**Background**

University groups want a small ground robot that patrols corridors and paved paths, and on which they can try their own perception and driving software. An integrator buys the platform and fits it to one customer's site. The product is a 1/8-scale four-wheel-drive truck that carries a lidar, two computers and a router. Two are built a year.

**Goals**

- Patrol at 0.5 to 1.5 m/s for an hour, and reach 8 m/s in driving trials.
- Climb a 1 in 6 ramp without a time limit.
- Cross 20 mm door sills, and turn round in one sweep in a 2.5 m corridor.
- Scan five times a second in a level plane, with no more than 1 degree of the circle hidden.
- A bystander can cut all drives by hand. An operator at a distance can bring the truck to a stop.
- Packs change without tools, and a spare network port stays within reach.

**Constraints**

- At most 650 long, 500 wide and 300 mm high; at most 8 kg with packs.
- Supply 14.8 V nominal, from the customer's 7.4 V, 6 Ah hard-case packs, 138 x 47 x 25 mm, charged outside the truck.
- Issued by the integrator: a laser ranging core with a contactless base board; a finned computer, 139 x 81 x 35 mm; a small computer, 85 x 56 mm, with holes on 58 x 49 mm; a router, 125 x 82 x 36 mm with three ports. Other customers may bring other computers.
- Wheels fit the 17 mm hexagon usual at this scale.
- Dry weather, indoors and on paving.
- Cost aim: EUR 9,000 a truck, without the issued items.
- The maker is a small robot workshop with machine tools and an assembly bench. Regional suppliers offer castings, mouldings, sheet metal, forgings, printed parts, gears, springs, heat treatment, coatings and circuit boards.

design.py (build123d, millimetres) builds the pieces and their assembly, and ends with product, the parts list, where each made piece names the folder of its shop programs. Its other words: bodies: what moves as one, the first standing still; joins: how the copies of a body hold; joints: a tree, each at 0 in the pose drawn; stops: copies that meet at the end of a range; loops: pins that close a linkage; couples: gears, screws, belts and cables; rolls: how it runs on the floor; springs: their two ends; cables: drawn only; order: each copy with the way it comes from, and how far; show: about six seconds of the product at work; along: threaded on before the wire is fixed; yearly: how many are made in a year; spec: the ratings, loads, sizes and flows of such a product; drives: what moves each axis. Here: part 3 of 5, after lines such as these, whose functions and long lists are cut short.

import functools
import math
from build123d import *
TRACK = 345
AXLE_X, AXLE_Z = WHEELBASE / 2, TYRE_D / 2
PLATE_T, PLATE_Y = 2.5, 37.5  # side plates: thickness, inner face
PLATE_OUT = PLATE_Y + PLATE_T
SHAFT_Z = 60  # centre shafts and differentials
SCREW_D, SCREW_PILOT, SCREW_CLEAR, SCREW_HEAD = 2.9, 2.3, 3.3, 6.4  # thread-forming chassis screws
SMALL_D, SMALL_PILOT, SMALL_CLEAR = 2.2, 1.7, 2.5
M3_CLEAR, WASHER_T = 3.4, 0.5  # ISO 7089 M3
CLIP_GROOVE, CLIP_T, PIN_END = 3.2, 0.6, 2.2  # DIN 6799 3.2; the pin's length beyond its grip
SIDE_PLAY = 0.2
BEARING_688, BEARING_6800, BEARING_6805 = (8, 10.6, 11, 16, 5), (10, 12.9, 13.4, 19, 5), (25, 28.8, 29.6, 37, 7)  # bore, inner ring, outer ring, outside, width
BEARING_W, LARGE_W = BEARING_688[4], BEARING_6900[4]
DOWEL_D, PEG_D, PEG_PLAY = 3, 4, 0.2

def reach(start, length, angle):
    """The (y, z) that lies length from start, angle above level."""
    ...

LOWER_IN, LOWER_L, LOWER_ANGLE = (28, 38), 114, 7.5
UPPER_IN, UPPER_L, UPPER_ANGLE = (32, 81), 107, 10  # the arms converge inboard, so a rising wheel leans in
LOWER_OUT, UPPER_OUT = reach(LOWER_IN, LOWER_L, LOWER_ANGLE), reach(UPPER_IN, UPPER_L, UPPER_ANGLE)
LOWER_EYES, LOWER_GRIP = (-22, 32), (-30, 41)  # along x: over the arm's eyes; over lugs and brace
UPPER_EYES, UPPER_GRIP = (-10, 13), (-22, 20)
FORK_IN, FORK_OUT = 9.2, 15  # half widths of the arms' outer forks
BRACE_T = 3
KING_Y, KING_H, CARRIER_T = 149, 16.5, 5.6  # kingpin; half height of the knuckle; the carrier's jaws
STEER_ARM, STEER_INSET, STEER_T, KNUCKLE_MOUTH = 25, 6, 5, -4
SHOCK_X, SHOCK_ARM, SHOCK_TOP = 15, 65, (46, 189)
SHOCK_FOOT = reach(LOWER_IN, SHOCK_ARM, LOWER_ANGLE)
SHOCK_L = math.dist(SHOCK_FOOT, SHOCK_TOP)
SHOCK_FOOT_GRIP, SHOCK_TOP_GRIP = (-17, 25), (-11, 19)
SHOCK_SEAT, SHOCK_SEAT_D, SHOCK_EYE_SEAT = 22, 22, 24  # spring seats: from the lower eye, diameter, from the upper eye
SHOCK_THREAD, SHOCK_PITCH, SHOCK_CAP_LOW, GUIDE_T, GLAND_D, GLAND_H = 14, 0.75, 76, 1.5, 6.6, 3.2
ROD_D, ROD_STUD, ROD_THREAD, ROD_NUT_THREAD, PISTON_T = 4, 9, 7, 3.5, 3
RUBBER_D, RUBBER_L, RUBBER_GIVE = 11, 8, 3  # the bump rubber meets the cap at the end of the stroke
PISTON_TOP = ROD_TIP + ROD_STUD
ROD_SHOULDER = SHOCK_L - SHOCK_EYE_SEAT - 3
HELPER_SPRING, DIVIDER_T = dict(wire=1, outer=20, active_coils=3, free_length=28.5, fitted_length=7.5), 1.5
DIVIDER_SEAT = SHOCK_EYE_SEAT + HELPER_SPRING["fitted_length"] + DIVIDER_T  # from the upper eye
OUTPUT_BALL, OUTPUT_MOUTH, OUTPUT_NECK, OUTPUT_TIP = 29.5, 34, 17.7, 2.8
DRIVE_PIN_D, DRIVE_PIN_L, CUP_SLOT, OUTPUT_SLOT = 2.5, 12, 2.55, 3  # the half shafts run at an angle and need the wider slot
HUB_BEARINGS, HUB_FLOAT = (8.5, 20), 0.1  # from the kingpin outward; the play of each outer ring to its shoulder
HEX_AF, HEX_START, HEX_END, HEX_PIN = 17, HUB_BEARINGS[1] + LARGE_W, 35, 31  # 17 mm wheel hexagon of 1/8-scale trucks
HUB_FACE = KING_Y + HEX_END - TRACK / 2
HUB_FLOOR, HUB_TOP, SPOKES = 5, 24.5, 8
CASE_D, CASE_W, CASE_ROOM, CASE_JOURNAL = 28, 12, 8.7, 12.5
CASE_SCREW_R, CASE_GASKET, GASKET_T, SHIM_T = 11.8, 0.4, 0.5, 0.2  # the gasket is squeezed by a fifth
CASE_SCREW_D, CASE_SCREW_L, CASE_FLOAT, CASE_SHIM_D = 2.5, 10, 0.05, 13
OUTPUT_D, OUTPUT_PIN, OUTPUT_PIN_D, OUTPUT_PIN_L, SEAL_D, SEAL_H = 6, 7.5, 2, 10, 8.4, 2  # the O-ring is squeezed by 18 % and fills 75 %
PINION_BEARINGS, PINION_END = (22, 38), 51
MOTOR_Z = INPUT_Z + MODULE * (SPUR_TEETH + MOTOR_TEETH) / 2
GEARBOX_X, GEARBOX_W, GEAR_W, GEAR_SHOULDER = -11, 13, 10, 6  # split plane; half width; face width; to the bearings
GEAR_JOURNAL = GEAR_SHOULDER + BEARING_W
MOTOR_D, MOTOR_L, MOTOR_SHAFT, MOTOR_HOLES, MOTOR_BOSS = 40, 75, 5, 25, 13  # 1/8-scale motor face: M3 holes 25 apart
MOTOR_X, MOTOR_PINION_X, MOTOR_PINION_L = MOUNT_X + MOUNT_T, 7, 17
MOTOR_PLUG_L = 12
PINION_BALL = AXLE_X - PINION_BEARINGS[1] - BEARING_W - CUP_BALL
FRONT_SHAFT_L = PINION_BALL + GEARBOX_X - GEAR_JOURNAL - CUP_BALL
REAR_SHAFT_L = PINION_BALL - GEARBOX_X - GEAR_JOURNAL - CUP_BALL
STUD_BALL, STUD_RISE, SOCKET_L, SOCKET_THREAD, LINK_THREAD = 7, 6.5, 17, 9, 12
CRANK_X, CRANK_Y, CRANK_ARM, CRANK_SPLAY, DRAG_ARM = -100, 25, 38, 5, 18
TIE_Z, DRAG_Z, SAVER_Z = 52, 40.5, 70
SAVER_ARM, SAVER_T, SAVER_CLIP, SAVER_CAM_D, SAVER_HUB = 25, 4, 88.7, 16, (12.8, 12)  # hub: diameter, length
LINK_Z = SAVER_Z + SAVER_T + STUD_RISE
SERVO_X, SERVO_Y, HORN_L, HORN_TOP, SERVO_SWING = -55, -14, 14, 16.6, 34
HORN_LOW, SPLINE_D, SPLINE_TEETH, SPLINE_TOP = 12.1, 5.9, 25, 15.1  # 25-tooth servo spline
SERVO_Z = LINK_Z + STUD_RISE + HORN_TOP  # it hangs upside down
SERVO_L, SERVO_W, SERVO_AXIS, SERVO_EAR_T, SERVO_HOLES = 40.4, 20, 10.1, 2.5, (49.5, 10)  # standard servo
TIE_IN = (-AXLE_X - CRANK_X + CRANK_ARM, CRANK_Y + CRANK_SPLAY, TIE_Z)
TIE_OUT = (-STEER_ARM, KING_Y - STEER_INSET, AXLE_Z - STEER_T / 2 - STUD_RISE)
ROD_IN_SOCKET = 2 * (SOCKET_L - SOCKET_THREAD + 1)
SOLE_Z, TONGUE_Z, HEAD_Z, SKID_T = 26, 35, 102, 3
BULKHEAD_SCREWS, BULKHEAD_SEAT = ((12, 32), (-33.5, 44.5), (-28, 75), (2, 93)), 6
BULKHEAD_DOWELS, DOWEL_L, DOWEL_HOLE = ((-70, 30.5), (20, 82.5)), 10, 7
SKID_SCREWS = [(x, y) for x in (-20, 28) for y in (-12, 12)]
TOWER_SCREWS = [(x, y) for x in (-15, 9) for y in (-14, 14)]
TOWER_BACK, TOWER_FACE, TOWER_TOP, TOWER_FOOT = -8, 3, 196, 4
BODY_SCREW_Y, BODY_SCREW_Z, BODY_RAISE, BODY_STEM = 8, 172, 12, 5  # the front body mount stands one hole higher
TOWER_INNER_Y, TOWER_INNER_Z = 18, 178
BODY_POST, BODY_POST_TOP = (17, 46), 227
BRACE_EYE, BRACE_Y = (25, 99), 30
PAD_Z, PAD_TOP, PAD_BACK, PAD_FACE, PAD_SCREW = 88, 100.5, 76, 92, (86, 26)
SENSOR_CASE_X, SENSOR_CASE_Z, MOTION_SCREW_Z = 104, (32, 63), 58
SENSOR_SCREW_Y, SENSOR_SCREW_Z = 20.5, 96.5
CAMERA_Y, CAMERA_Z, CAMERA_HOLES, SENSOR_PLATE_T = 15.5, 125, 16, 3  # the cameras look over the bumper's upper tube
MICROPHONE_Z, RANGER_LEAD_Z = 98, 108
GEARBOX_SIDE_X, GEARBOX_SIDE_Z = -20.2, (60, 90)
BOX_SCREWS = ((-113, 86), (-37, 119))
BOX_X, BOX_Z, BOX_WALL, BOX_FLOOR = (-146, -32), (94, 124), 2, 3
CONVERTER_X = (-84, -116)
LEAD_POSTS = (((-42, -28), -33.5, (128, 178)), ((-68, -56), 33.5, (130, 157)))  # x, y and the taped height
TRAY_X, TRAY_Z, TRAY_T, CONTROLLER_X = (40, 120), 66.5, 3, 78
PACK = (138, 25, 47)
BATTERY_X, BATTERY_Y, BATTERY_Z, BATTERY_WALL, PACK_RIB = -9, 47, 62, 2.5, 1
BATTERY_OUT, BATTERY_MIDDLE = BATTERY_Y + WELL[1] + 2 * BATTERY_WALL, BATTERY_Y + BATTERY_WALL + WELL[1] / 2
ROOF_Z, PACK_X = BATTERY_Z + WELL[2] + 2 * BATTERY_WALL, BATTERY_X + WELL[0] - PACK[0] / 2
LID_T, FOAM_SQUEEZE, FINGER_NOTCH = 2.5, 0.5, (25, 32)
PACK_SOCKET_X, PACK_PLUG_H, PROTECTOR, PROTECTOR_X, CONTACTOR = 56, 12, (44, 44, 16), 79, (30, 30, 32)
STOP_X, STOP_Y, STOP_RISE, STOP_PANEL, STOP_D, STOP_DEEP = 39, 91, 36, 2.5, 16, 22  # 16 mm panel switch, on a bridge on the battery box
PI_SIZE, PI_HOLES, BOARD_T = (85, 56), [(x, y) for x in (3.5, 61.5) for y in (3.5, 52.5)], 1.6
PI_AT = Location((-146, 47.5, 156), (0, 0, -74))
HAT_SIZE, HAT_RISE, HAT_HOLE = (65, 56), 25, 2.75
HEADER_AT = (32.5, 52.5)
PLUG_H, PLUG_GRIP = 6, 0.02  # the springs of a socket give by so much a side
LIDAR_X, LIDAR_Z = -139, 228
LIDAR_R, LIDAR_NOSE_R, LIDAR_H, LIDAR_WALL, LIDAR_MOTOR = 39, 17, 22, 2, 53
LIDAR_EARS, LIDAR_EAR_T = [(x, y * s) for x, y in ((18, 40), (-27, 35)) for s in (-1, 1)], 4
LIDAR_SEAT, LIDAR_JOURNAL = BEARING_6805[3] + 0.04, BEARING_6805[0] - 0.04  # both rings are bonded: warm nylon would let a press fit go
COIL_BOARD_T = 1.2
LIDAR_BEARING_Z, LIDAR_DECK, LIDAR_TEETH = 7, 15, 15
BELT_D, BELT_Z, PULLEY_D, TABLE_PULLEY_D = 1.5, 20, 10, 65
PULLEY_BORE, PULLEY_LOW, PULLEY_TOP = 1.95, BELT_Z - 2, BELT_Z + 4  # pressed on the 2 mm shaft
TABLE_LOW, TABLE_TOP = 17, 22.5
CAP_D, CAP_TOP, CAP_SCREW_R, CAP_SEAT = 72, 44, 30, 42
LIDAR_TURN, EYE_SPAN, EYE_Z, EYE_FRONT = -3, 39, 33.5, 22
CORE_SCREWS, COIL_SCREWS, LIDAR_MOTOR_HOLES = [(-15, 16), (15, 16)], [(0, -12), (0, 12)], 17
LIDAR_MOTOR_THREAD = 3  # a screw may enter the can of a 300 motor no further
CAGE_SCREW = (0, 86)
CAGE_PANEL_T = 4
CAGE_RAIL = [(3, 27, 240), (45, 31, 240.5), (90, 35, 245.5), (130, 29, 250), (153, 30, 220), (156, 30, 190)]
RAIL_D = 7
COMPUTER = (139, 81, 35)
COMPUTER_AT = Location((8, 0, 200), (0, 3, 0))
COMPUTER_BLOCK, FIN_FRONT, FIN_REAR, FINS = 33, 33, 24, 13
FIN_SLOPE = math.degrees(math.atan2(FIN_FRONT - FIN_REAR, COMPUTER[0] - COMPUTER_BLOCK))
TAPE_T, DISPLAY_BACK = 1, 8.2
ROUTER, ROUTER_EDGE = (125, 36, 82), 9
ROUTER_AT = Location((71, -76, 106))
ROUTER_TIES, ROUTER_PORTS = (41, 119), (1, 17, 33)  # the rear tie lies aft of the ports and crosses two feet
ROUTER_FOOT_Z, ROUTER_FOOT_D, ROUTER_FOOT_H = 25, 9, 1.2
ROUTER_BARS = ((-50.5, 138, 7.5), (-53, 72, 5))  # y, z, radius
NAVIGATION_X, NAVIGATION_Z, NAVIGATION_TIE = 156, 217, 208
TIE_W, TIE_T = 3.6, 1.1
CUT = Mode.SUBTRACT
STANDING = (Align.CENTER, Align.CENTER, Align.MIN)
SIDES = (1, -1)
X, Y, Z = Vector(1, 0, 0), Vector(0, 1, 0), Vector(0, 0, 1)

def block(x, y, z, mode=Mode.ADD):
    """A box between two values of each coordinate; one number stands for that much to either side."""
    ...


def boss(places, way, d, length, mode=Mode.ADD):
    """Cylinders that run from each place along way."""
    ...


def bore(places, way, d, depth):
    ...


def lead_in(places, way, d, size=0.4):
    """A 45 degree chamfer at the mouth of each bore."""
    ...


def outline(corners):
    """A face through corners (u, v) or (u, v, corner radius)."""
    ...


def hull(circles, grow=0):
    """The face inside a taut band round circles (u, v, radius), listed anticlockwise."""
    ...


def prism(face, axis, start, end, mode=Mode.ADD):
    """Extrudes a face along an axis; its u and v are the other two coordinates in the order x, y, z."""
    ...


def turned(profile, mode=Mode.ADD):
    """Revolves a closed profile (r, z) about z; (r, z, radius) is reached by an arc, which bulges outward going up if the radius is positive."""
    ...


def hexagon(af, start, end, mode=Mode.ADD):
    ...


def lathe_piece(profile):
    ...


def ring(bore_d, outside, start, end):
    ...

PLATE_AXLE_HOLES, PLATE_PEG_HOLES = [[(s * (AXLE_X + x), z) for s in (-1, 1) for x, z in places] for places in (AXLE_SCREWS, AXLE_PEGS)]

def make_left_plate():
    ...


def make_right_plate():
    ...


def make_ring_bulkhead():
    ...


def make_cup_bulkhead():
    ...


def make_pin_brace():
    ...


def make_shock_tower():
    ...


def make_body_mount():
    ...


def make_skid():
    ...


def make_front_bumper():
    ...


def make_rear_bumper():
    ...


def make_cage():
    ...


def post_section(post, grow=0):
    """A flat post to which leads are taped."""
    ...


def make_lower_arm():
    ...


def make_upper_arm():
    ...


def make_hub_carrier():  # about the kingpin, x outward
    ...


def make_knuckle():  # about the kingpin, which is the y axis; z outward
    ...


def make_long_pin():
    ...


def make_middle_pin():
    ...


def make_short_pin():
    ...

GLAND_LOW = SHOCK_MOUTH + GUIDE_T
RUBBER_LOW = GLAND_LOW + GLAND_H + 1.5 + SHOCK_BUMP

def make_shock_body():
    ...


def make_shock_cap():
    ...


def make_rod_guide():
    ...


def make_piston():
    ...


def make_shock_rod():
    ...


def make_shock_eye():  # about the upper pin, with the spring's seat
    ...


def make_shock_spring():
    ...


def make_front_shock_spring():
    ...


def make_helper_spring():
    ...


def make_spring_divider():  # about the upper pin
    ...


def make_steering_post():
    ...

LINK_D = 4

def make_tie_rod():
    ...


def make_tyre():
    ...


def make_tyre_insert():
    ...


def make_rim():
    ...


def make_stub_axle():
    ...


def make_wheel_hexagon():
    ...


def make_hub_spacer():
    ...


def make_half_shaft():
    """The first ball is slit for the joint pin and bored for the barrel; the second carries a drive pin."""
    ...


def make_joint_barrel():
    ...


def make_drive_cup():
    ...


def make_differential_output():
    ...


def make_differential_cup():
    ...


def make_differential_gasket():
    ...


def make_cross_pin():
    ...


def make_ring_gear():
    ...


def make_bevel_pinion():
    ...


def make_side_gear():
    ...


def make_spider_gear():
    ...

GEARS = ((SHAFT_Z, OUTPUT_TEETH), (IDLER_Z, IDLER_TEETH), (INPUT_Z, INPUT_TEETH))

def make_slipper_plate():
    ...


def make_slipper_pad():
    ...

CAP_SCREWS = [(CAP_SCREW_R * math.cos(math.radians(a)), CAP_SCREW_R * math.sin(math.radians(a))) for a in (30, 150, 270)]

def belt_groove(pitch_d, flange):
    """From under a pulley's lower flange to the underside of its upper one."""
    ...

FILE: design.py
def make_lidar_turntable():
    seat, groove = LIDAR_BEARING_Z + BEARING_6805[4], belt_groove(TABLE_PULLEY_D, 1.9)
    with BuildPart() as table:
        turned([(9, LIDAR_BEARING_Z), (12.1, LIDAR_BEARING_Z), (LIDAR_JOURNAL / 2, LIDAR_BEARING_Z + 0.4), (LIDAR_JOURNAL / 2, seat), (14.3, seat),
                (14.3, TABLE_LOW + 1), *groove, (groove[0][0], TABLE_TOP), (9, TABLE_TOP)])
        boss([(x, y, TABLE_TOP) for x, y in CAP_SCREWS], Z, 5.5, CAP_SEAT - 1.5 - TABLE_TOP)
        block(3.3, (22, 29.5), (TABLE_LOW, TABLE_TOP), CUT)  # the fork reaches through
        bore([(x, y, CAP_SEAT) for x, y in CAP_SCREWS], -Z, SMALL_PILOT, 11)
        bore([(x, y, TABLE_TOP) for x, y in CORE_SCREWS], -Z, SMALL_PILOT, 6)
    return table.part


def make_lidar_cap():
    r, window = CAP_D / 2, lambda side, size: hull([(side * EYE_SPAN / 2 + t, EYE_Z, size) for t in (-1, 1)])
    with BuildPart() as cap:
        prism([window(s, 7.2) for s in SIDES], "y", -r, -EYE_FRONT - 0.4)  # funnels round the two windows
        boss((0, 0, TABLE_TOP), Z, CAP_D - 2, CAP_TOP - TABLE_TOP, Mode.INTERSECT)
        turned([(r - 1.6, TABLE_TOP), (r + 1, TABLE_TOP), (r + 1, TABLE_TOP + 1.5), (r, TABLE_TOP + 2.2), (r - 0.3, CAP_TOP - 1.4),
                (r - 1.3, CAP_TOP - 0.4, 1), (21, CAP_TOP - 0.4), (20, CAP_TOP), (6.5, CAP_TOP - 0.7), (6, CAP_TOP),
                (0, CAP_TOP), (0, CAP_TOP - 2), (r - 1.9, CAP_TOP - 2)])
        bore([(s * 2.8, 0, CAP_TOP) for s in SIDES], -Z, 2, 0.6)
        boss([(x, y, CAP_SEAT - 1.5) for x, y in CAP_SCREWS], Z, 7, 2)
        bore([(x, y, CAP_SEAT - 1.5) for x, y in CAP_SCREWS], Z, SMALL_CLEAR, 4)
        bore([(x, y, CAP_SEAT) for x, y in CAP_SCREWS], Z, 4.8, 4)
        for s in SIDES:  # laser and camera look out here
            loft([Plane.XZ.offset(y) * window(s, size) for y, size in ((EYE_FRONT - 4, 4), (r - 4, 6), (r + 2, 6))], ruled=True, mode=CUT)
    return cap.part


def make_lidar_pulley():
    groove = belt_groove(PULLEY_D, 1.6)
    return lathe_piece([(PULLEY_BORE / 2, PULLEY_LOW), *groove, (groove[0][0], PULLEY_TOP - 0.8), (groove[0][0] - 0.8, PULLEY_TOP),
                        (PULLEY_BORE / 2, PULLEY_TOP)])


def make_interface_board():
    with BuildPart() as board:
        prism(outline([(0, 0, 3), (HAT_SIZE[0], 0, 3), (*HAT_SIZE, 3), (0, HAT_SIZE[1], 3)]), "z", 0, BOARD_T)
        bore([(x, y, 0) for x, y in PI_HOLES], Z, HAT_HOLE, BOARD_T)
    return board.part


# ======== Bought: standard parts

def screw(d, length, head, tip):
    """head: the section of the head from the shank's top round to the axis; tip: radius and length of the point."""
    with BuildPart() as part:
        turned([(0, -length), (tip[0], -length), (d / 2, tip[1] - length), (d / 2, head[0][1]), *head])
        top = head[-1][1]
        block(0.5 * d, 0.12 * d, (top - 0.4 * d, top), CUT)
        block(0.12 * d, 0.5 * d, (top - 0.4 * d, top), CUT)
    return part.part


@functools.cache
def make_tapping_screw(length, d=SCREW_D):
    return screw(d, length, [(0.95 * d, 0), (0.95 * d, 0.45 * d), (0.6 * d, 0.83 * d, 0.6 * d), (0, 0.83 * d)], (0.1 * d, 0.8 * d))


@functools.cache
def make_pan_screw(d, length):
    return screw(d, length, [(d, 0), (d, 0.35 * d), (0.6 * d, 0.82 * d, 0.7 * d), (0, 0.82 * d)], (0.38 * d, 0.12 * d))


def make_sunk_screw(d, length, head_d, tip):
    """Its length includes the head."""
    return screw(d, length, [(d / 2 + 0.05, (d - head_d) / 2), (head_d / 2, -0.05), (0, -0.05)], tip)


def make_thumb_screw():
    with BuildPart() as part:
        turned([(0, -8), (1.15, -8), (1.5, -7.65), (1.5, 0), (6, 0), (6, 2.5), (0, 2.5)])
        with PolarLocations(6, 24):
            Cylinder(0.4, 2.5, align=STANDING, mode=CUT)
    return part.part


@functools.cache
def make_button_screw(length):
    with BuildPart() as part:
        turned([(0, -length), (1.15, -length), (1.5, 0.35 - length), (1.5, 0), (2.85, 0), (2.85, 0.25), (1.2, 1.65, 3), (0, 1.65)])
        hexagon(2, 0.6, 1.65, CUT)
    return part.part


def make_set_screw(d, length):
    with BuildPart() as part:
        turned([(0, -length), (d / 2 - 0.45, -length), (d / 2, 0.45 - length), (d / 2, 0), (0, 0)])
        hexagon(d / 2, -1.2, 0, CUT)
    return part.part


def make_kingpin():
    with BuildPart() as part:
        turned([(0, -7), (1.2, -7), (1.5, -6.7), (1.5, -1.5), (1.1, -1.5), (1.1, 0), (2, 0), (2, 6), (3.5, 6), (3.5, 8.7), (3.2, 9), (0, 9)])
        hexagon(2, 7.5, 9, CUT)
    return part.part


@functools.cache
def make_lock_nut(d):
    af, body, height = {3: (5.5, 2.4, 4), 5: (8, 4.7, 6.2), 6: (10, 5.2, 7)}[d]
    with BuildPart() as nut:
        hexagon(af, 0, body)
        turned([(0, body), (0.47 * af, body), (0.4 * af, height), (0, height)])
        bore((0, 0, 0), Z, d, height)
    return nut.part


def make_link_nut():
    with BuildPart() as nut:
        hexagon(7, 0, 2)
        bore((0, 0, 0), Z, LINK_D, 2)
    return nut.part


def make_e_clip(groove, outside, thick):
    """Open toward +x."""
    with BuildPart() as clip:
        add(ring(groove, outside, 0, thick))
        prism(outline([(0, -0.43 * groove), (0.3 * groove, -0.43 * groove), (outside, -0.45 * outside), (outside, 0.45 * outside),
                       (0.3 * groove, 0.43 * groove), (0, 0.43 * groove)]), "z", 0, thick, CUT)
    return clip.part


@functools.cache
def make_dowel(d, length):
    return lathe_piece([(0, 0), (0.4 * d, 0), (d / 2, 0.1 * d), (d / 2, length - 0.1 * d), (0.4 * d, length), (0, length)])


@functools.cache
def make_inner_ring(bearing):
    r, out, width = bearing[0] / 2, bearing[1] / 2, bearing[4]
    return lathe_piece([(r + 0.2, 0), (out, 0), (out, width), (r + 0.2, width), (r, width - 0.2), (r, 0.2)])


@functools.cache
def make_outer_ring(bearing):
    return ring(bearing[2], bearing[3], 0, bearing[4])


def make_o_ring(bore_d, cord):
    with BuildPart() as seal:
        Torus((bore_d + cord) / 2, cord / 2)
    return seal.part


def make_spacer():
    with BuildPart() as spacer:
        hexagon(5, 0, HAT_RISE)
        bore((0, 0, 0), Z, 2.5, 7)
        bore((0, 0, HAT_RISE), -Z, 2.5, 7)
    return spacer.part


STUD_L, SHORT_STUD_L = 10.5, 4


def ball_stud(shank):
    """About its ball; the shank points up z."""
    r = STUD_BALL / 2
    with BuildPart() as stud:
        turned([(0, -r), (r, 0, r), (1.5, math.sqrt(r * r - 2.25), r), (1.5, STUD_RISE + shank - 0.3), (1.2, STUD_RISE + shank), (0, STUD_RISE + shank)])
        hexagon(5, STUD_RISE - 1.3, STUD_RISE)
    return stud.part


def make_ball_socket():
    """About its ball; the rod screws in along z, and the stud stands along x."""
    with BuildPart() as socket:
        turned([(0, 4.5), (1.7, 4.5), (3.3, 8), (3.3, SOCKET_L), (0, SOCKET_L)])
        boss((-1.8, 0, 0), X, 11, 3.6)
        Sphere(STUD_BALL / 2 + 0.04, mode=CUT)
        bore((0, 0, SOCKET_L), -Z, LINK_D, SOCKET_THREAD)
    return socket.part


def cable_tie(circles, head, tail=0):
    """Drawn tight round circles (u, v, radius), with its head at (u, v, angle); z across the strap."""
    with BuildPart() as tie:
        prism(hull(circles, TIE_T), "z", -TIE_W / 2, TIE_W / 2)
        with Locations(Location((head[0], head[1], 0), (0, 0, head[2]))):
            Box(6, 4.5, TIE_W + 2.4, align=(Align.CENTER, Align.MIN, Align.CENTER))
            if tail:
                with Locations((0, 4, 0)):
                    Box(TIE_T, tail, TIE_W, align=(Align.CENTER, Align.MIN, Align.CENTER))
        prism(hull(circles), "z", -TIE_W, TIE_W, CUT)
    return tie.part


def computer_tie(along):
    """Round the finned computer and the cage's two rails."""
    rail = [(COMPUTER_AT.inverse() * Pos(p)).position for p in CAGE_RAIL]
    a, b = next((a, b) for a, b in zip(rail, rail[1:]) if a.X <= along < b.X)
    p = a + (b - a) * ((along - a.X) / (b.X - a.X))
    half, top = COMPUTER[1] / 2 - 1, (COMPUTER[2] if along < COMPUTER_BLOCK else FIN_FRONT - (along - TIE_W / 2 - COMPUTER_BLOCK) * math.tan(math.radians(FIN_SLOPE))) - 1
    side = [(half, 1, 1.42), (half, top, 1.42), (p.Y, p.Z, RAIL_D / 2 + 0.3)]
    return cable_tie(side + [(-u, v, r) for u, v, r in side[::-1]],
                     *(((-8, p.Z + RAIL_D / 2 + 0.5, 0), 12) if along > COMPUTER_BLOCK else ((22, p.Z + RAIL_D / 2 + 0.5, 0),)))


def make_router_tie(over_feet=False):
    y, z = ROUTER_AT.position.Y - ROUTER[1] / 2 + ROUTER_EDGE, ROUTER_AT.position.Z
    up = ROUTER[2] / 2 - ROUTER_EDGE
    inner = y + ROUTER[1] - 2 * ROUTER_EDGE
    foot, rim = ROUTER_AT.position.Y - ROUTER[1] / 2 - ROUTER_FOOT_H, ROUTER_FOOT_Z + ROUTER_FOOT_D / 2
    return cable_tie([(y, z - up, ROUTER_EDGE), (inner, z - up, ROUTER_EDGE), ROUTER_BARS[1], ROUTER_BARS[0], (inner, z + up, ROUTER_EDGE),
                      (y, z + up, ROUTER_EDGE), *[(foot, z + s * rim, 0.1) for s in SIDES if over_feet]], (inner + 8, z + up + ROUTER_EDGE - 0.5, -4))


LIDAR_TIE_X = -41


def make_lidar_tie():
    return cable_tie([(-23.6, 1.4, 1.45), (23.6, 1.4, 1.45), (24, LIDAR_H - 1, 1.45), (-24, LIDAR_H - 1, 1.45)], (-4, LIDAR_H + 0.6, 0))


def make_ear_tie():
    """Round the lidar's front left ear and the body post beside it."""
    x, y = LIDAR_EARS[2]
    return cable_tie([(LIDAR_X + x, y, 3.55), (-AXLE_X - BODY_POST[0], -BODY_POST[1], 6.55)], (LIDAR_X + x + 2, y - 3.4, 215))


def make_navigation_tie():
    upright = CAGE_RAIL[-1][0] - 1.8 - NAVIGATION_X
    return cable_tie([(upright, 30, RAIL_D / 2 + 0.25), (upright, -30, RAIL_D / 2 + 0.25), (7, -11.5, 1.45), (7, 11.5, 1.45)], (upright, -33.9, 180))


def tape_on(post):
    with BuildPart() as tape:
        prism(post_section(post, 1.5), "z", *post[2])
        prism(post_section(post), "z", *post[2], CUT)
    return tape.part


def make_left_tape():
    return tape_on(LEAD_POSTS[0])


def make_right_tape():
    return tape_on(LEAD_POSTS[1])


def make_wire_connector():
    """A mated pair in a lead, which runs along z."""
    with BuildPart() as pair:
        block(4.5, 2.4, (-4, 0))
        block(5.2, 2.9, (0, 4))
    return pair.part


# ======== Bought: units

def make_motor():
    """The shaft points up z from the face."""
    fins = [p for z in range(-62, -12, 4) for p in ((MOTOR_D / 2, z), (MOTOR_D / 2 - 2, z), (MOTOR_D / 2 - 2, z + 2), (MOTOR_D / 2, z + 2))]
    with BuildPart() as motor:
        turned([(0, -MOTOR_L), (MOTOR_D / 2 - 2, -MOTOR_L), (MOTOR_D / 2, 2 - MOTOR_L), *fins, (MOTOR_D / 2, -0.5), (MOTOR_D / 2 - 0.5, 0),
                (MOTOR_BOSS / 2 - 0.03, 0), (MOTOR_BOSS / 2 - 0.03, 2), (2.55, 2), (2.55, -6),
                (9.2, -6), (9.2, -62), (2.55, -62), (2.55, -70), (0, -70)])
        bore([(0, s * MOTOR_HOLES / 2, 0) for s in SIDES], -Z, 3, 6)
        boss([(10, y, -MOTOR_L) for y in (-8, 0, 8)], -Z, 5, 4)  # phase terminals
    return motor.part


def make_motor_rotor():
    with BuildPart() as rotor:
        turned([(0, -69.8), (2.5, -69.8), (2.5, -61.9), (8.8, -61.9), (8.8, -6.1), (2.5, -6.1), (2.5, 26), (0, 26)])
        block((2, 3), 3, (6, 26), CUT)
    return rotor.part


def make_servo():
    middle = SERVO_AXIS - SERVO_L / 2
    with BuildPart() as case:
        block((middle - SERVO_L / 2, middle + SERVO_L / 2), SERVO_W / 2, (-26.7, 10))
        fillet(case.edges().filter_by(Axis.Z), 1)
        block((middle - 27.25, middle + 27.25), SERVO_W / 2, (0, SERVO_EAR_T))
        bore([(middle + a * SERVO_HOLES[0] / 2, b * SERVO_HOLES[1] / 2, 0) for a in SIDES for b in SIDES], Z, 4.4, SERVO_EAR_T)
        boss((0, 0, 10), Z, 13, 1.6)
        block((middle - 18, middle + 18), 8, (-26.7, -26.2), CUT)
        bore((0, 0, 11.6), -Z, 6, 4)
    return case.part


def spline(grow=0):
    return outline([reach((0, 0), SPLINE_D / 2 + grow - 0.3 * (k % 2), 180 * k / SPLINE_TEETH) for k in range(2 * SPLINE_TEETH)])


def make_servo_output():
    with BuildPart() as output:
        boss((0, 0, 7.7), Z, SPLINE_D, HORN_LOW - 7.8)
        prism(spline(), "z", HORN_LOW - 0.1, SPLINE_TOP)
        bore((0, 0, SPLINE_TOP), -Z, 3, 6)
    return output.part


def make_servo_horn():
    """It points toward -x."""
    with BuildPart() as horn:
        prism(hull([(0, 0, 5), (-HORN_L, 0, 3.5)]), "z", HORN_LOW, HORN_TOP)
        prism(spline(0.02), "z", HORN_LOW, SPLINE_TOP, CUT)
        lead_in((0, 0, HORN_LOW), Z, SPLINE_D)
        bore((0, 0, HORN_TOP), -Z, 3.2, 3)
        bore((-HORN_L, 0, HORN_LOW), Z, 3, 5)
    return horn.part


def make_motor_plug():
    """On the motor's three terminals."""
    with BuildPart() as plug:
        prism(hull([(10, y, 5) for y in (-8, 8)]), "z", -MOTOR_L, -MOTOR_L - MOTOR_PLUG_L)
        bore([(10, y, -MOTOR_L) for y in (-8, 0, 8)], -Z, 5 - 2 * PLUG_GRIP, 4)
    return plug.part


def finned_box(size, fins, plain):
    with BuildPart() as unit:
        Box(*size, align=STANDING)
        fillet(unit.edges().filter_by(Axis.Z), 2)
        with Locations((0, 0, plain)):
            with GridLocations(0, size[1] / (fins + 1), 1, fins):
                Box(size[0] - 8, 2, size[2], align=STANDING, mode=CUT)
    return unit.part


def make_speed_controller():
    return finned_box((56, 48, 34), 10, 22)


def make_converter():
    return finned_box((24, 46, 14), 9, 11)


def pack_key(x, grow=0):
    """The section of a pack's two-pole plug; its cut corners keep it from going in the wrong way round."""
    return outline([(x - 10.5, -2.5), (x - 8, -5 - grow), (x + 10.5, -5 - grow), (x + 10.5, 5 + grow), (x - 8, 5 + grow), (x - 10.5, 2.5)])


def make_battery():
    with BuildPart() as pack:
        Box(*PACK, align=STANDING)
        fillet(pack.edges().filter_by(Axis.X), 2)
        prism(pack_key(PACK_SOCKET_X), "z", PACK[2] - 10, PACK[2], CUT)
    return pack.part


def make_pack_plug():
    with BuildPart() as plug:
        prism(pack_key(0, PLUG_GRIP), "z", -10, 0)
        block(11, 5.5, (0, PACK_PLUG_H))
    return plug.part


def make_pack_protector():
    with BuildPart() as protector:
        Box(*PROTECTOR, align=STANDING)
        fillet(protector.edges().filter_by(Axis.Z), 3)
        block((-6, 1), 9, (PROTECTOR[2], PROTECTOR[2] + 3))  # cap over the fuses
    return protector.part


def make_stop_switch():  # about the panel's face
    r = STOP_D / 2
    with BuildPart() as switch:
        turned([(0, -STOP_DEEP), (r - 0.4, -STOP_DEEP), (r - 0.4, -9.5), (r, -9.5), (r, 0), (10, 0), (10, 4), (9, 5), (6.5, 5), (6.5, 13), (15, 13), (15, 20),
                (8, 27, 7), (0, 27)])
        block(4.5, 2, (-STOP_DEEP - 4, -STOP_DEEP))  # solder tabs
    return switch.part


def make_stop_nut():
    with BuildPart() as nut:
        add(ring(STOP_D, 20, -STOP_PANEL - 4, -STOP_PANEL))
        bore([(*reach((0, 0), 10, a), -STOP_PANEL) for a in range(0, 360, 30)], -Z, 2, 4)
    return nut.part


def make_contactor():
    with BuildPart() as contactor:
        Box(*CONTACTOR, align=STANDING)
        fillet(contactor.edges().filter_by(Axis.Z), 3)
    return contactor.part

def make_receiver():
    with BuildPart() as receiver:
        block((-8, 0), 17, (0, 21))
        fillet(receiver.edges().filter_by(Axis.X), 2)
    return receiver.part


def make_lid_pad():
    with BuildPart() as pad:
        block((BATTERY_X, PACK_X - PACK[0] / 2 + FOAM_SQUEEZE), (BATTERY_MIDDLE - 22, BATTERY_MIDDLE + 22), (BATTERY_Z + 8, ROOF_Z - 10))
    return pad.part


def make_navigation_module():
    with BuildPart() as module:
        Box(36, 30, 4, align=STANDING)
        block(12.5, 12.5, (4, 8))
    return module.part


def make_pi():
    with BuildPart() as pi:
        prism(outline([(0, 0, 3), (PI_SIZE[0], 0, 3), (*PI_SIZE, 3), (0, PI_SIZE[1], 3)]), "z", 0, BOARD_T)
        bore([(x, y, 0) for x, y in PI_HOLES], Z, HAT_HOLE, BOARD_T)
        for x, y, high in (((25, 42), (15, 32), 2.5), ((27, 41), (35, 45), 1.2), ((53, 65), (27, 39), 1.2), ((6.7, 15.7), (-1, 6.5), 3.2),
                           ((22.5, 29.5), (-1, 6.5), 3), ((36, 43), (-1, 6.5), 3)):
            block(x, y, (BOARD_T, BOARD_T + high))
        block((HEADER_AT[0] - 25.4, HEADER_AT[0] + 25.4), (HEADER_AT[1] - 2.5, HEADER_AT[1] + 2.5), (BOARD_T, BOARD_T + 2.5))
    return pi.part


JACK_Y, JACK_Z, JACK_X = 10.2, BOARD_T + 6.5, 87.5


def make_pi_ports():
    with BuildPart() as ports:
        block((66.5, JACK_X), (JACK_Y - 8, JACK_Y + 8), (BOARD_T, BOARD_T + 13.5))
        block((JACK_X - 14, JACK_X), (JACK_Y - 5.9, JACK_Y + 5.9), (JACK_Z - 4.1, JACK_Z + 4.1), CUT)  # RJ45
        for y in (29, 47):
            block((70, JACK_X), (y - 7.2, y + 7.2), (BOARD_T, BOARD_T + 16))
            for z in (3.5, 11.5):
                block((JACK_X - 9, JACK_X), (y - 6.2, y + 6.2), (z, z + 5.1), CUT)  # USB A
                block((JACK_X - 9, JACK_X - 0.6), (y - 5.5, y + 5.5), (z + 2.6, z + 4.4))
            for v in (y - 3.5, y + 3.5):  # spring tabs, pressed out of the shell
                block((JACK_X - 9, JACK_X - 2), (v - 0.9, v + 0.9), (BOARD_T + 15.7, BOARD_T + 16), CUT)
        block((70, 72), (JACK_Y, 47), (BOARD_T, BOARD_T + 1))
    return ports.part


def make_stacking_header():
    with BuildPart() as header:
        block(25.4, 2.5, (2.5, HAT_RISE))
    return header.part


def make_pin_header():
    with BuildPart() as header:
        block(25.4, 2.5, (0, 2.5))
        with Locations((0, 0, 2.5)):
            with GridLocations(2.54, 2.54, 20, 2):
                Box(0.64, 0.64, 6, align=STANDING)
    return header.part


def make_network_plug():
    """An RJ45 plug with its boot; the socket's mouth is at z = 0."""
    with BuildPart() as plug:
        block(5.9 + PLUG_GRIP, 4.1, (-14, 2))
        for z, size in ((2, (13.4, 10)), (13, (13.4, 10)), (20, (8.6, 8.2))):
            with BuildSketch(Plane.XY.offset(z)):
                RectangleRounded(*size, 2.5)
        loft(ruled=True)
        turned([(0, 20), *[p for z in (20, 23, 26) for p in ((4, z), (4, z + 1.8), (3.2, z + 1.8), (3.2, z + 3))], (0, 29)])
    return plug.part


def make_usb_plug():
    with BuildPart() as plug:
        block(4.2, 1.3 + PLUG_GRIP, (-6.5, 0))
        prism(hull([(s * 2.8, 0, 3) for s in SIDES]), "z", 0, 15)
        boss((0, 0, 15), Z, 5, 6)
    return plug.part


def make_usb_a_plug():
    with BuildPart() as plug:
        block(6, 2.25 + PLUG_GRIP, (-9, 0))
        prism(hull([(s * 3.8, 0, 3.5) for s in SIDES]), "z", 0, 15)
        boss((0, 0, 15), Z, 5, 5)
    return plug.part


def make_barrel_plug():
    return lathe_piece([(0, -10), (2.75 + PLUG_GRIP, -10), (2.75 + PLUG_GRIP, 0), (4.2, 0), (4.2, 14), (2.5, 20), (0, 20)])


COMPUTER_JACK, COMPUTER_USB, COMPUTER_BARREL = (0, -10, 21), ((0, -9, 9.5), (0, 9, 9.5)), (0, 21.5, 10)


def make_computer():
    """Its ports face -x, and it lies on z = 0."""
    length, width, height = COMPUTER
    with BuildPart() as case:
        prism(outline([(0, 0), (length - 6, 0), (length, 6), (length, FIN_REAR), (COMPUTER_BLOCK, FIN_FRONT), (COMPUTER_BLOCK, height), (0, height)]),
              "y", -width / 2, width / 2)
        pitch = (width - 3) / FINS
        gaps = []
        for k in range(FINS):  # the fins start on a slant, then run straight back
            y = 2.25 - width / 2 + k * pitch
            knee = min(20, y + width / 2 - 2.25)
            gaps.append(outline([(COMPUTER_BLOCK + 21.5 - knee, y - knee), (COMPUTER_BLOCK + 22, y), (length, y), (length, y + pitch - 1.5),
                                 (COMPUTER_BLOCK + 21.5, y + pitch - 1.5),
                                 (COMPUTER_BLOCK + 21.5 - knee, y - knee + pitch - 2.1)][0 if knee else 2:] + [(COMPUTER_BLOCK + 2, y + pitch - 1.5),
                                         (COMPUTER_BLOCK + 2, y)] * (not knee)))
        prism(gaps, "z", 17, height, CUT)
        for s in SIDES:
            prism(hull([(COMPUTER_BLOCK + 3, 7, 1.2), (length - 12, 7, 1.2)]), "y", s * (width / 2 - 0.8), s * width / 2, CUT)
        for y in (COMPUTER_JACK[1], -COMPUTER_JACK[1]):
            block((0, 14), (y - 5.9, y + 5.9), (COMPUTER_JACK[2] - 4.1, COMPUTER_JACK[2] + 4.1), CUT)  # RJ45
        for x, y, z in COMPUTER_USB:
            block((0, 9), (y - 6, y + 6), (z - 2.25, z + 2.25), CUT)  # USB A
        bore(COMPUTER_BARREL, X, 5.5, 10)  # 5.5 mm barrel socket
    return case.part


def make_display_board():
    with BuildPart() as board:
        block(40, 18, (-BOARD_T, 0))
        bore([(x * 37.5, y * 15.5, 0) for x in SIDES for y in SIDES], -Z, 2.5, BOARD_T)
        bore([(-32 + 2.54 * k, 15.5, 0) for k in range(16)], -Z, 1, 0.5)
        block(20.75, 9.5, (-DISPLAY_BACK, -BOARD_T))  # I2C adapter
    return board.part


def make_display_bezel():
    with BuildPart() as bezel:
        block(35.65, 12.15, (0, 7.6))
        block(32.25, 8, (0, 7.6), CUT)
    return bezel.part


def make_display_glass():
    with BuildPart() as glass:
        block(32.25, 8, (0, 7.1))
    return glass.part


def make_display_tape():
    with BuildPart() as tape:
        block(9.5, (-17, 23), (0, TAPE_T))
    return tape.part


ROUTER_PORT_Y, ROUTER_BEZEL = 3, 0.6


def make_router():
    """About its middle: ports up, vented underside toward -y, aerials folded along both ends."""
    length, thick, height = (v / 2 for v in ROUTER)
    with BuildPart() as router:
        block(length - 5, thick, height)
        fillet(router.edges(), ROUTER_EDGE)
        for s in SIDES:
            prism(hull([(3, z, 9) for z in (-28, 28)]), "x", s * (length - 6), s * length)
        face = -thick
        slots = [hull([(x, a, 0.75), (x, b, 0.75)]) for x in (3.2 * k - 34 for k in range(25)) for a, b in ((-30, -12), (-9, 10))]
        slots += [outline([(x, -30), (x + 1.5, -30), (x + 1.5, -22), (x - 2.5, -15), (x - 2.5, -8), (x + 1.5, -3), (x + 1.5, 10), (x, 10), (x, -2.5),
                           (x - 4, -7.5), (x - 4, -15.5), (x, -22.5)]) for x in (-38, -41.2)]
        prism(slots, "y", face, face + 2, CUT)
        prism(outline([(-36, 13, 2), (42, 13, 2), (42, 29, 2), (-36, 29, 2)]), "y", face, face + 0.4, CUT)  # recess for the label
        boss([(x * 46.5, face + 1, z * ROUTER_FOOT_Z) for x in SIDES for z in SIDES], -Y, ROUTER_FOOT_D, 1 + ROUTER_FOOT_H)  # feet
        block((ROUTER_PORTS[0] - 8.5, ROUTER_PORTS[-1] + 8.5), (ROUTER_PORT_Y - 6, ROUTER_PORT_Y + 6), (height - ROUTER_BEZEL, height), CUT)  # sunk panel round the ports
        for s in SIDES:  # the seams of the folded aerials
            block((s * (length - 0.5), s * length), (2.7, 3.3), 37, CUT)
        for x in ROUTER_PORTS:
            block((x - 5.9, x + 5.9), (ROUTER_PORT_Y - 4.1, ROUTER_PORT_Y + 4.1), (height - ROUTER_BEZEL - 14, height), CUT)  # RJ45
        block((-21, -15.5), (ROUTER_PORT_Y - 6.5, ROUTER_PORT_Y + 5.5), (height - 9, height), CUT)  # USB A
        block((-42.2, -33.8), (ROUTER_PORT_Y + 1.7, ROUTER_PORT_Y + 4.3), (height - 6.5, height), CUT)  # USB C
    return router.part


def make_camera():
    """Looks along z from its back."""
    with BuildPart() as camera:
        block(12, 11.5, (0, 3))
        turned([(0, 3), (10, 3), (11, 4), (11, 13), (10, 14), (8, 14), (6, 11), (4, 11), (0, 12, 9)])
        bore([(s * CAMERA_HOLES / 2, 0, 0) for s in SIDES], Z, 2, 4)
    return camera.part


def sensor_board(low):
    """z outward, y up from the two screws."""
    block(22.5, (low, 2.5), (0, BOARD_T))
    bore([(s * SENSOR_SCREW_Y, 0, 0) for s in SIDES], Z, SMALL_CLEAR, BOARD_T)


def make_ranger():
    with BuildPart() as ranger:
        sensor_board(-18.5)
        boss([(s * 13, -9, BOARD_T) for s in SIDES], Z, 16, 16)
        bore([(s * 13, -9, BOARD_T + 16) for s in SIDES], -Z, 13, 1)
    return ranger.part


def make_motion_sensor():
    with BuildPart() as sensor:
        sensor_board(-25.5)
        block(12, (-25, -2), (BOARD_T, 5))
        with Locations((0, -13.5, 4)):
            Sphere(10.5, arc_size1=0, align=STANDING)
    return sensor.part


def make_microphone():
    return lathe_piece([(0, 0), (4.85, 0), (4.85, 6.7), (3.8, 6.7), (3.8, 6.4), (0, 6.4)])


def make_lidar_motor():
    with BuildPart() as motor:
        turned([(0, -13.5), (3, -13.5), (3, -12.3), (12.2, -12.3), (12.2, 0), (3, 0), (3, 1.2), (1.02, 1.2), (1.02, -2.2), (0, -2.2)])
        bore([(0, s * LIDAR_MOTOR_HOLES / 2, 0) for s in SIDES], -Z, 2, LIDAR_MOTOR_THREAD)
        block((-10, -6), 2, (-14.8, -12.3))  # both leads leave here
    return motor.part


def make_lidar_motor_shaft():
    return lathe_piece([(0, -2.1), (1, -2.1), (1, 7.8), (0.8, 8), (0, 8)])


def make_lidar_belt():
    path = hull([(0, 0, TABLE_PULLEY_D / 2), (-LIDAR_MOTOR, 0, PULLEY_D / 2)]).outer_wire()
    with BuildPart() as belt:
        with BuildSketch(Plane(path @ 0, z_dir=path % 0)):
            Circle(BELT_D / 2)
        sweep(path=path)
    return belt.part


def make_ranging_core():  # laser, camera, their board, the optical fork and the receiving coil
    with BuildPart() as core:
        block(22, (-8, 20), (TABLE_TOP, TABLE_TOP + 2))
        block(24, (-8, 8), (TABLE_TOP + 2, EYE_Z + 6.5))
        boss([(s * EYE_SPAN / 2, -8, EYE_Z) for s in SIDES], -Y, 10.6, EYE_FRONT - 8)
        bore([(s * EYE_SPAN / 2, -EYE_FRONT, EYE_Z) for s in SIDES], Y, 7, 3)
        block(3, (19, 29.2), (TABLE_TOP, TABLE_TOP + 2))
        block(3, (22.3, 29.2), (9, TABLE_TOP))
        block(3, (24.2, 27.3), (9, 14), CUT)
        turned([(0, 13), (8, 13), (8, TABLE_TOP), (0, TABLE_TOP)])
        bore([(x, y, TABLE_TOP) for x, y in CORE_SCREWS], Z, SMALL_CLEAR, 2)
    return core.part


def make_lidar_base_board():
    with BuildPart() as board:
        block(8.5, 15, (-COIL_BOARD_T, 0))
        boss((0, 0, 0), Z, 16, 12)
        bore([(x, y, 0) for x, y in COIL_SCREWS], -Z, SMALL_CLEAR, COIL_BOARD_T)
    return board.part


# ======== Where everything goes

def at(origin, z_dir=Z, x_dir=None):
    return Plane(origin, x_dir=x_dir, z_dir=z_dir).location


def spot(place, x=0, y=0, z=0):
    """A point of a placed piece, in the truck's frame."""
    return [round(v, 4) for v in (place * Pos(x, y, z)).position]


def heading(place, x=0, y=0, z=1):
    """A direction of a placed piece, in the truck's frame."""
    return [round(v, 6) for v in (place * Pos(x, y, z)).position - place.position]


def link(start, end):
    """A ball-ended link between two points: its first socket, its rod and its second socket."""
    way = (Vector(end) - Vector(start)).normalized()
    up = Z - way * way.Z
    return at(start, way, up), at(Vector(start) + way * (ROD_IN_SOCKET / 2), way, up), at(end, -way, up)


class Corner:
    """One wheel's side of an axle. Its sizes are those of the rear right corner."""

    def __init__(self, name, axle, side):
        self.name, self.axle, self.side = name, axle, side
        self.hub = self.place((0, KING_Y, AXLE_Z), Y)
        self.wheel = self.place((0, TRACK / 2, AXLE_Z), Y)
        self.output = self.place((0, 0, SHAFT_Z), Y, Z)
        self.half_shaft = self.place((0, KING_Y, AXLE_Z), (0, OUTPUT_BALL - KING_Y, SHAFT_Z - AXLE_Z))
        self.barrel = self.half_shaft * at((0, 0, 0), Y, X)
        self.shock = self.place((SHOCK_X, *SHOCK_FOOT), (0, SHOCK_TOP[0] - SHOCK_FOOT[0], SHOCK_TOP[1] - SHOCK_FOOT[1]))
        self.kingpins = [self.place((0, KING_Y, AXLE_Z + s * KING_H), Z * s) for s in SIDES]
        self.tie = link(self.point(*TIE_OUT), self.point(*TIE_IN))
        grips = ((LOWER_GRIP, LOWER_IN), (UPPER_GRIP, UPPER_IN), (SHOCK_FOOT_GRIP, SHOCK_FOOT), ((-FORK_OUT, FORK_OUT), LOWER_OUT),
                 ((-FORK_OUT, FORK_OUT), UPPER_OUT), (SHOCK_TOP_GRIP, SHOCK_TOP))
        self.pins = [self.place((grip[0], *eye), X, Z) for grip, eye in grips]
        self.clips = [self.place((x, *eye), X, way) for (grip, eye), way in zip(grips, CLIP_WAYS) for x in (grip[0] - SIDE_PLAY - CLIP_T, grip[1] + SIDE_PLAY)]

    def point(self, x, y, z):
        return spot(self.axle, x, self.side * y, z)

    def way(self, x, y, z):
        return heading(self.axle, x, self.side * y, z)

    def place(self, origin, z_dir, x_dir=X):
        return at(self.point(*origin), self.way(*z_dir), self.way(*x_dir))


CLIP_WAYS = (Z, -Y, Z, Z, -Z, -Z)  # the way in which each hinge pin's E-clips are pushed on
FRONT, REAR = AXLES = Location((-AXLE_X, 0, 0), (0, 0, 180)), Location((AXLE_X, 0, 0))
CORNERS = [Corner("front left", FRONT, 1), Corner("front right", FRONT, -1), Corner("rear right", REAR, 1), Corner("rear left", REAR, -1)]
DIFFS = [axle * at((0, 0, SHAFT_Z), Y, Z) for axle in AXLES]
PINIONS = [axle * at((0, 0, SHAFT_Z), -X, -Y) for axle in AXLES]
SPIDERS = [diff * at((0, 0, 0), way, tooth) for diff in DIFFS for way, tooth in ((X, Y), (-X, Y), (Y, Z), (-Y, Z))]
GEAR_SHAFTS = [at((GEARBOX_X, 0, z), X, Z) for z, teeth in GEARS]
CUPS = [axle * at((-PINION_BEARINGS[1] - BEARING_W, 0, SHAFT_Z), -X, Z) for axle in AXLES] + [at((GEARBOX_X + s * GEAR_JOURNAL, 0, SHAFT_Z), X * s, Z)
        for s in (-1, 1)]
CENTRE_SHAFTS = [(at((s * PINION_BALL, 0, SHAFT_Z), X * -s, Y), length) for s, length in ((-1, FRONT_SHAFT_L), (1, REAR_SHAFT_L))]
BEARINGS_6900 = [c.hub * Pos(0, 0, z) for c in CORNERS for z in HUB_BEARINGS] + [p * Pos(0, 0, PINION_BEARINGS[0]) for p in PINIONS]
BEARINGS_688 = [p * Pos(0, 0, PINION_BEARINGS[1]) for p in PINIONS] + [g * Pos(0, 0, z) for g in GEAR_SHAFTS for z in (-GEAR_JOURNAL, GEAR_SHOULDER)]
SHIMS = [c.output * Pos(0, 0, CASE_JOURNAL - SHIM_T) for c in CORNERS] + [p * Pos(0, 0, PINION_BEARINGS[0] - SHIM_T) for p in PINIONS]  # they set the bevels' mesh
MOTOR_AT, PINION_AT = at((MOTOR_X, 0, MOTOR_Z), -X, Z), at((MOTOR_PINION_X, 0, MOTOR_Z), X, Z)
SERVO_AT = at((SERVO_X, SERVO_Y, SERVO_Z), -Z, -Y)
CRANKS = [Pos(CRANK_X, s * CRANK_Y, 0) for s in (-1, 1)]
DRAG_BALLS = [spot(crank, DRAG_ARM, 0, DRAG_Z) for crank in CRANKS]
SERVO_BALLS = [spot(CRANKS[1], 0, -SAVER_ARM, LINK_Z), [SERVO_X, SERVO_Y + HORN_L, LINK_Z]]
LINKS = [c.tie for c in CORNERS] + [link(*DRAG_BALLS), link(*SERVO_BALLS)]
STUDS = [(at(c.point(*ball)), STEER_T) for c in CORNERS for ball in (TIE_OUT, TIE_IN)] + [(at(ball), STEER_T) for ball in DRAG_BALLS]
LIDAR = Pos(LIDAR_X, 0, LIDAR_Z)
HEAD, LIDAR_MOTOR_AT = LIDAR * Rot(0, 0, LIDAR_TURN), LIDAR * Pos(-LIDAR_MOTOR, 0, LIDAR_DECK)
HAT_AT = PI_AT * Pos(0, 0, BOARD_T + HAT_RISE)
CAMERAS = [FRONT * at((PAD_BACK, s * CAMERA_Y, CAMERA_Z), X, Y) for s in SIDES]
SENSORS = [FRONT * at((PAD_FACE, 0, SENSOR_SCREW_Z), X, Y), REAR * at((SENSOR_CASE_X, 0, MOTION_SCREW_Z), X, Y)]
MICROPHONE_AT = FRONT * at((PAD_BACK - SENSOR_PLATE_T, 0, MICROPHONE_Z), -X)
PACKS = [Pos(PACK_X, BATTERY_MIDDLE + s * (PACK[1] + PACK_RIB + 0.4) / 2, BATTERY_Z + BATTERY_WALL) for s in (-1, 1)]
PACK_PLUGS = [place * Pos(PACK_SOCKET_X, 0, PACK[2]) for place in PACKS]
SWITCH_AT, PROTECTOR_AT = Pos(STOP_X, STOP_Y, ROOF_Z + STOP_RISE), Pos(PROTECTOR_X, BATTERY_MIDDLE, ROOF_Z)
CONTACTOR_AT, RECEIVER_AT = Pos(STOP_X - 2, BATTERY_Y + CONTACTOR[1] / 2, ROOF_Z), Pos(BOX_X[1] - BOX_WALL, 0, BOX_Z[0] + BOX_FLOOR)
NAVIGATION_AT = at((NAVIGATION_X, 0, NAVIGATION_Z), X, Y)
CONTROLLER_AT = Pos(CONTROLLER_X, 0, TRAY_Z + TRAY_T)
CONVERTERS = [Pos(x, 0, BOX_Z[0] + BOX_FLOOR) for x in CONVERTER_X]
NETWORK_PLUGS = [ROUTER_AT * Pos(x, ROUTER_PORT_Y, ROUTER[2] / 2 - ROUTER_BEZEL)
                 for x in ROUTER_PORTS[:2]] + [PI_AT * at((JACK_X, JACK_Y, JACK_Z), X, Y), COMPUTER_AT * at(COMPUTER_JACK, -X, Y)]
USB_PLUGS = [ROUTER_AT * Pos(-38, ROUTER_PORT_Y + 3, ROUTER[2] / 2), at((-5, -55, 125), (0.88, 0, 0.47), Y)]  # the router's supply; a spare lead that hangs free
COMPUTER_PLUGS = [COMPUTER_AT * at(socket, -X, Y) for socket in (*COMPUTER_USB, COMPUTER_BARREL)]
CONNECTORS = [at((-194, -20, 186), (0.6, 0, 0.8), Y), at((-40, 30, 145), (0.2, 0, 1), (1, 0, -0.2))]
PLATE_SCREWS = [*PLATE_AXLE_HOLES, *[(GEARBOX_SIDE_X, z) for z in GEARBOX_SIDE_Z], *BOX_SCREWS]

if __name__ == "__main__":
    ring_bulkhead, cup_bulkhead, pin_brace = make_ring_bulkhead(), make_cup_bulkhead(), make_pin_brace()
    tower, body_mount, skid = make_shock_tower(), make_body_mount(), make_skid()
    lower_arm, upper_arm, carrier, knuckle = make_lower_arm(), make_upper_arm(), make_hub_carrier(), make_knuckle()
    kingpin, insert, clip = make_kingpin(), ring(3, 4, -5, 0), make_e_clip(CLIP_GROOVE, 7, CLIP_T)
    long_pin, middle_pin, short_pin = make_long_pin(), make_middle_pin(), make_short_pin()
    shock_body, shock_cap, rod_guide, piston = make_shock_body(), make_shock_cap(), make_rod_guide(), make_piston()
    shock_rod, shock_eye, shock_spring = make_shock_rod(), make_shock_eye(), make_shock_spring()
    front_spring, helper_spring, divider, rubber = make_front_shock_spring(), make_helper_spring(), make_spring_divider(), ring(ROD_D, RUBBER_D, 0, RUBBER_L)
    tyre, foam, rim, wheel_hexagon = make_tyre(), make_tyre_insert(), make_rim(), make_wheel_hexagon()
    stub_axle, half_shaft, barrel, drive_cup = make_stub_axle(), make_half_shaft(), make_joint_barrel(), make_drive_cup()
    diff_cup, gasket, output, cross_pin = make_differential_cup(), make_differential_gasket(), make_differential_output(), make_cross_pin()
    ring_gear, bevel_pinion, side_gear, spider_gear = make_ring_gear(), make_bevel_pinion(), make_side_gear(), make_spider_gear()
    rod_seal, output_seal = make_o_ring(ROD_D, 1.5), make_o_ring(OUTPUT_D, 1.5)
    case_screw, shim, washer = make_sunk_screw(CASE_SCREW_D, CASE_SCREW_L, 4.7, (0.95, 0.3)), ring(OUTPUT_D, 16, 0, SHIM_T), ring(3.2, 7, 0, WASHER_T)
    mesh_shim, hub_spacer, fill_screw = ring(BEARING_6800[0], CASE_SHIM_D, 0, SHIM_T), make_hub_spacer(), make_set_screw(3, 3)
    skid_screw, thumb_screw = make_sunk_screw(SCREW_D, 13, 5.5, (0.3, 2.3)), make_thumb_screw()
    slipper_plate, slipper_pad, set_screw = make_slipper_plate(), make_slipper_pad(), make_set_screw(4, 4)
    post, tie_rod, stud, socket, link_nut = make_steering_post(), make_tie_rod(), ball_stud(STUD_L), make_ball_socket(), make_link_nut()
    spacer, camera, pack, converter = make_spacer(), make_camera(), make_battery(), make_converter()
    network_plug = make_network_plug()
    tapping, button, pan, nut, dowel = make_tapping_screw, make_button_screw, make_pan_screw, make_lock_nut, make_dowel

    assembly = Compound(children=[
        at((0, -PLATE_Y, 0), -Y, X) * make_left_plate(),  # Left plate-1
        at((0, PLATE_Y, 0), Y, -X) * make_right_plate(),  # Right plate-1
        *[at((x, s * PLATE_OUT, z), Y * s) * tapping(13) for x, z in PLATE_SCREWS for s in (-1, 1)],  # Plate screw
        *[axle * ring_bulkhead for axle in AXLES],  # Ring bulkhead
        *[axle * cup_bulkhead for axle in AXLES],  # Cup bulkhead
        *[axle * at((x, BULKHEAD_SEAT, z), Y) * tapping(16) for axle in AXLES for x, z in BULKHEAD_SCREWS],  # Bulkhead screw
        *[axle * at((x, -DOWEL_L / 2, z), Y) * dowel(DOWEL_D, DOWEL_L) for axle in AXLES for x, z in BULKHEAD_DOWELS],  # Bulkhead dowel
        *[axle * at((LOWER_GRIP[1] - BRACE_T, 0, LOWER_IN[1]), X, Y) * pin_brace for axle in AXLES],  # Pin brace
        *[axle * tower for axle in AXLES],  # Shock tower
        *[axle * Pos(x, y, HEAD_Z + TOWER_FOOT) * tapping(13) for axle in AXLES for x, y in TOWER_SCREWS],  # Tower screw
        *[axle * Pos(0, 0, rise) * body_mount for axle, rise in zip(AXLES, (BODY_RAISE, 0))],  # Body mount
        *[axle * at((TOWER_FACE + BODY_STEM, s * BODY_SCREW_Y, BODY_SCREW_Z + rise), X) * tapping(13) for axle, rise in zip(AXLES, (BODY_RAISE, 0)) for s in SIDES],  # Body mount screw
        *[axle * skid for axle in AXLES],  # Skid
        *[axle * at((x, y, SOLE_Z - SKID_T + 0.05), -Z) * skid_screw for axle in AXLES for x, y in SKID_SCREWS],  # Skid screw
        FRONT * make_front_bumper(),  # Front bumper-1
        REAR * make_rear_bumper(),  # Rear bumper-1
        *[c.place((PAD_SCREW[0], PAD_SCREW[1], PAD_Z - SKID_T), -Z) * tapping(13) for c in CORNERS],  # Bumper screw
        *[c.place((BRACE_EYE[0], BRACE_Y + 8, BRACE_EYE[1]), Y) * tapping(16) for c in CORNERS],  # Brace screw
        Location() * make_cage(),  # Cage-1
        *[place * tapping(16) for place in [at((CAGE_SCREW[0], s * (PLATE_OUT + CAGE_PANEL_T), CAGE_SCREW[1]), Y * s) for s in (-1, 1)] + [REAR * at((TOWER_BACK - 8, s * TOWER_INNER_Y, TOWER_INNER_Z), -X) for s in SIDES]],  # Cage screw

        *[c.place((0, *LOWER_IN), (0, *reach((0, 0), 1, LOWER_ANGLE))) * lower_arm for c in CORNERS],  # Lower arm
        *[c.place((0, *UPPER_IN), (0, *reach((0, 0), 1, UPPER_ANGLE))) * upper_arm for c in CORNERS],  # Upper arm
        *[c.place((0, KING_Y, AXLE_Z), Z, Y) * carrier for c in CORNERS],  # Hub carrier
        *[c.hub * knuckle for c in CORNERS],  # Knuckle
        *[place * insert for c in CORNERS for place in c.kingpins],  # Kingpin insert
        *[place * kingpin for c in CORNERS for place in c.kingpins],  # Kingpin
        *[c.pins[0] * long_pin for c in CORNERS],  # Long pin
        *[place * middle_pin for c in CORNERS for place in c.pins[1:3]],  # Middle pin
        *[place * short_pin for c in CORNERS for place in c.pins[3:]],  # Short pin
        *[place * clip for c in CORNERS for place in c.clips],  # E-clip

        *[c.shock * shock_body for c in CORNERS],  # Shock body
        *[c.shock * shock_cap for c in CORNERS],  # Shock cap
        *[c.shock * rod_guide for c in CORNERS],  # Rod guide
        *[c.shock * Pos(0, 0, GLAND_LOW + GLAND_H * f) * rod_seal for c in CORNERS for f in (0.25, 0.75)],  # Rod seal
        *[c.shock * piston for c in CORNERS],  # Piston
        *[c.shock * at((0, 0, PISTON_TOP - PISTON_T), -Z) * nut(3) for c in CORNERS],  # Piston nut
        *[c.shock * shock_rod for c in CORNERS],  # Shock rod
        *[c.shock * Pos(0, 0, SHOCK_L) * shock_eye for c in CORNERS],  # Shock eye
        *[c.shock * at((0, 0, ROD_SHOULDER), -Z) * link_nut for c in CORNERS],  # Eye nut
        *[c.shock * Pos(0, 0, SHOCK_SEAT) * shock_spring for c in CORNERS[2:]],  # Shock spring
        *[c.shock * Pos(0, 0, SHOCK_SEAT) * front_spring for c in CORNERS[:2]],  # Front shock spring
        *[c.shock * Pos(0, 0, SHOCK_L - DIVIDER_SEAT + DIVIDER_T) * helper_spring for c in CORNERS],  # Helper spring
        *[c.shock * Pos(0, 0, SHOCK_L) * divider for c in CORNERS],  # Spring divider
        *[c.shock * Pos(0, 0, RUBBER_LOW) * rubber for c in CORNERS],  # Bump rubber

        *[c.wheel * tyre for c in CORNERS],  # Tyre
        *[c.wheel * foam for c in CORNERS],  # Tyre insert
        *[c.wheel * rim for c in CORNERS],  # Rim
        *[c.wheel * Pos(0, 0, HUB_FACE + HUB_FLOOR) * nut(6) for c in CORNERS],  # Wheel nut
        *[c.hub * stub_axle for c in CORNERS],  # Stub axle
        *[c.hub * wheel_hexagon for c in CORNERS],  # Wheel hexagon
        *[c.hub * hub_spacer for c in CORNERS],  # Hub spacer
        *[c.hub * at((0, -8, HEX_PIN), Y) * dowel(DRIVE_PIN_D, 16) for c in CORNERS],  # Hexagon pin
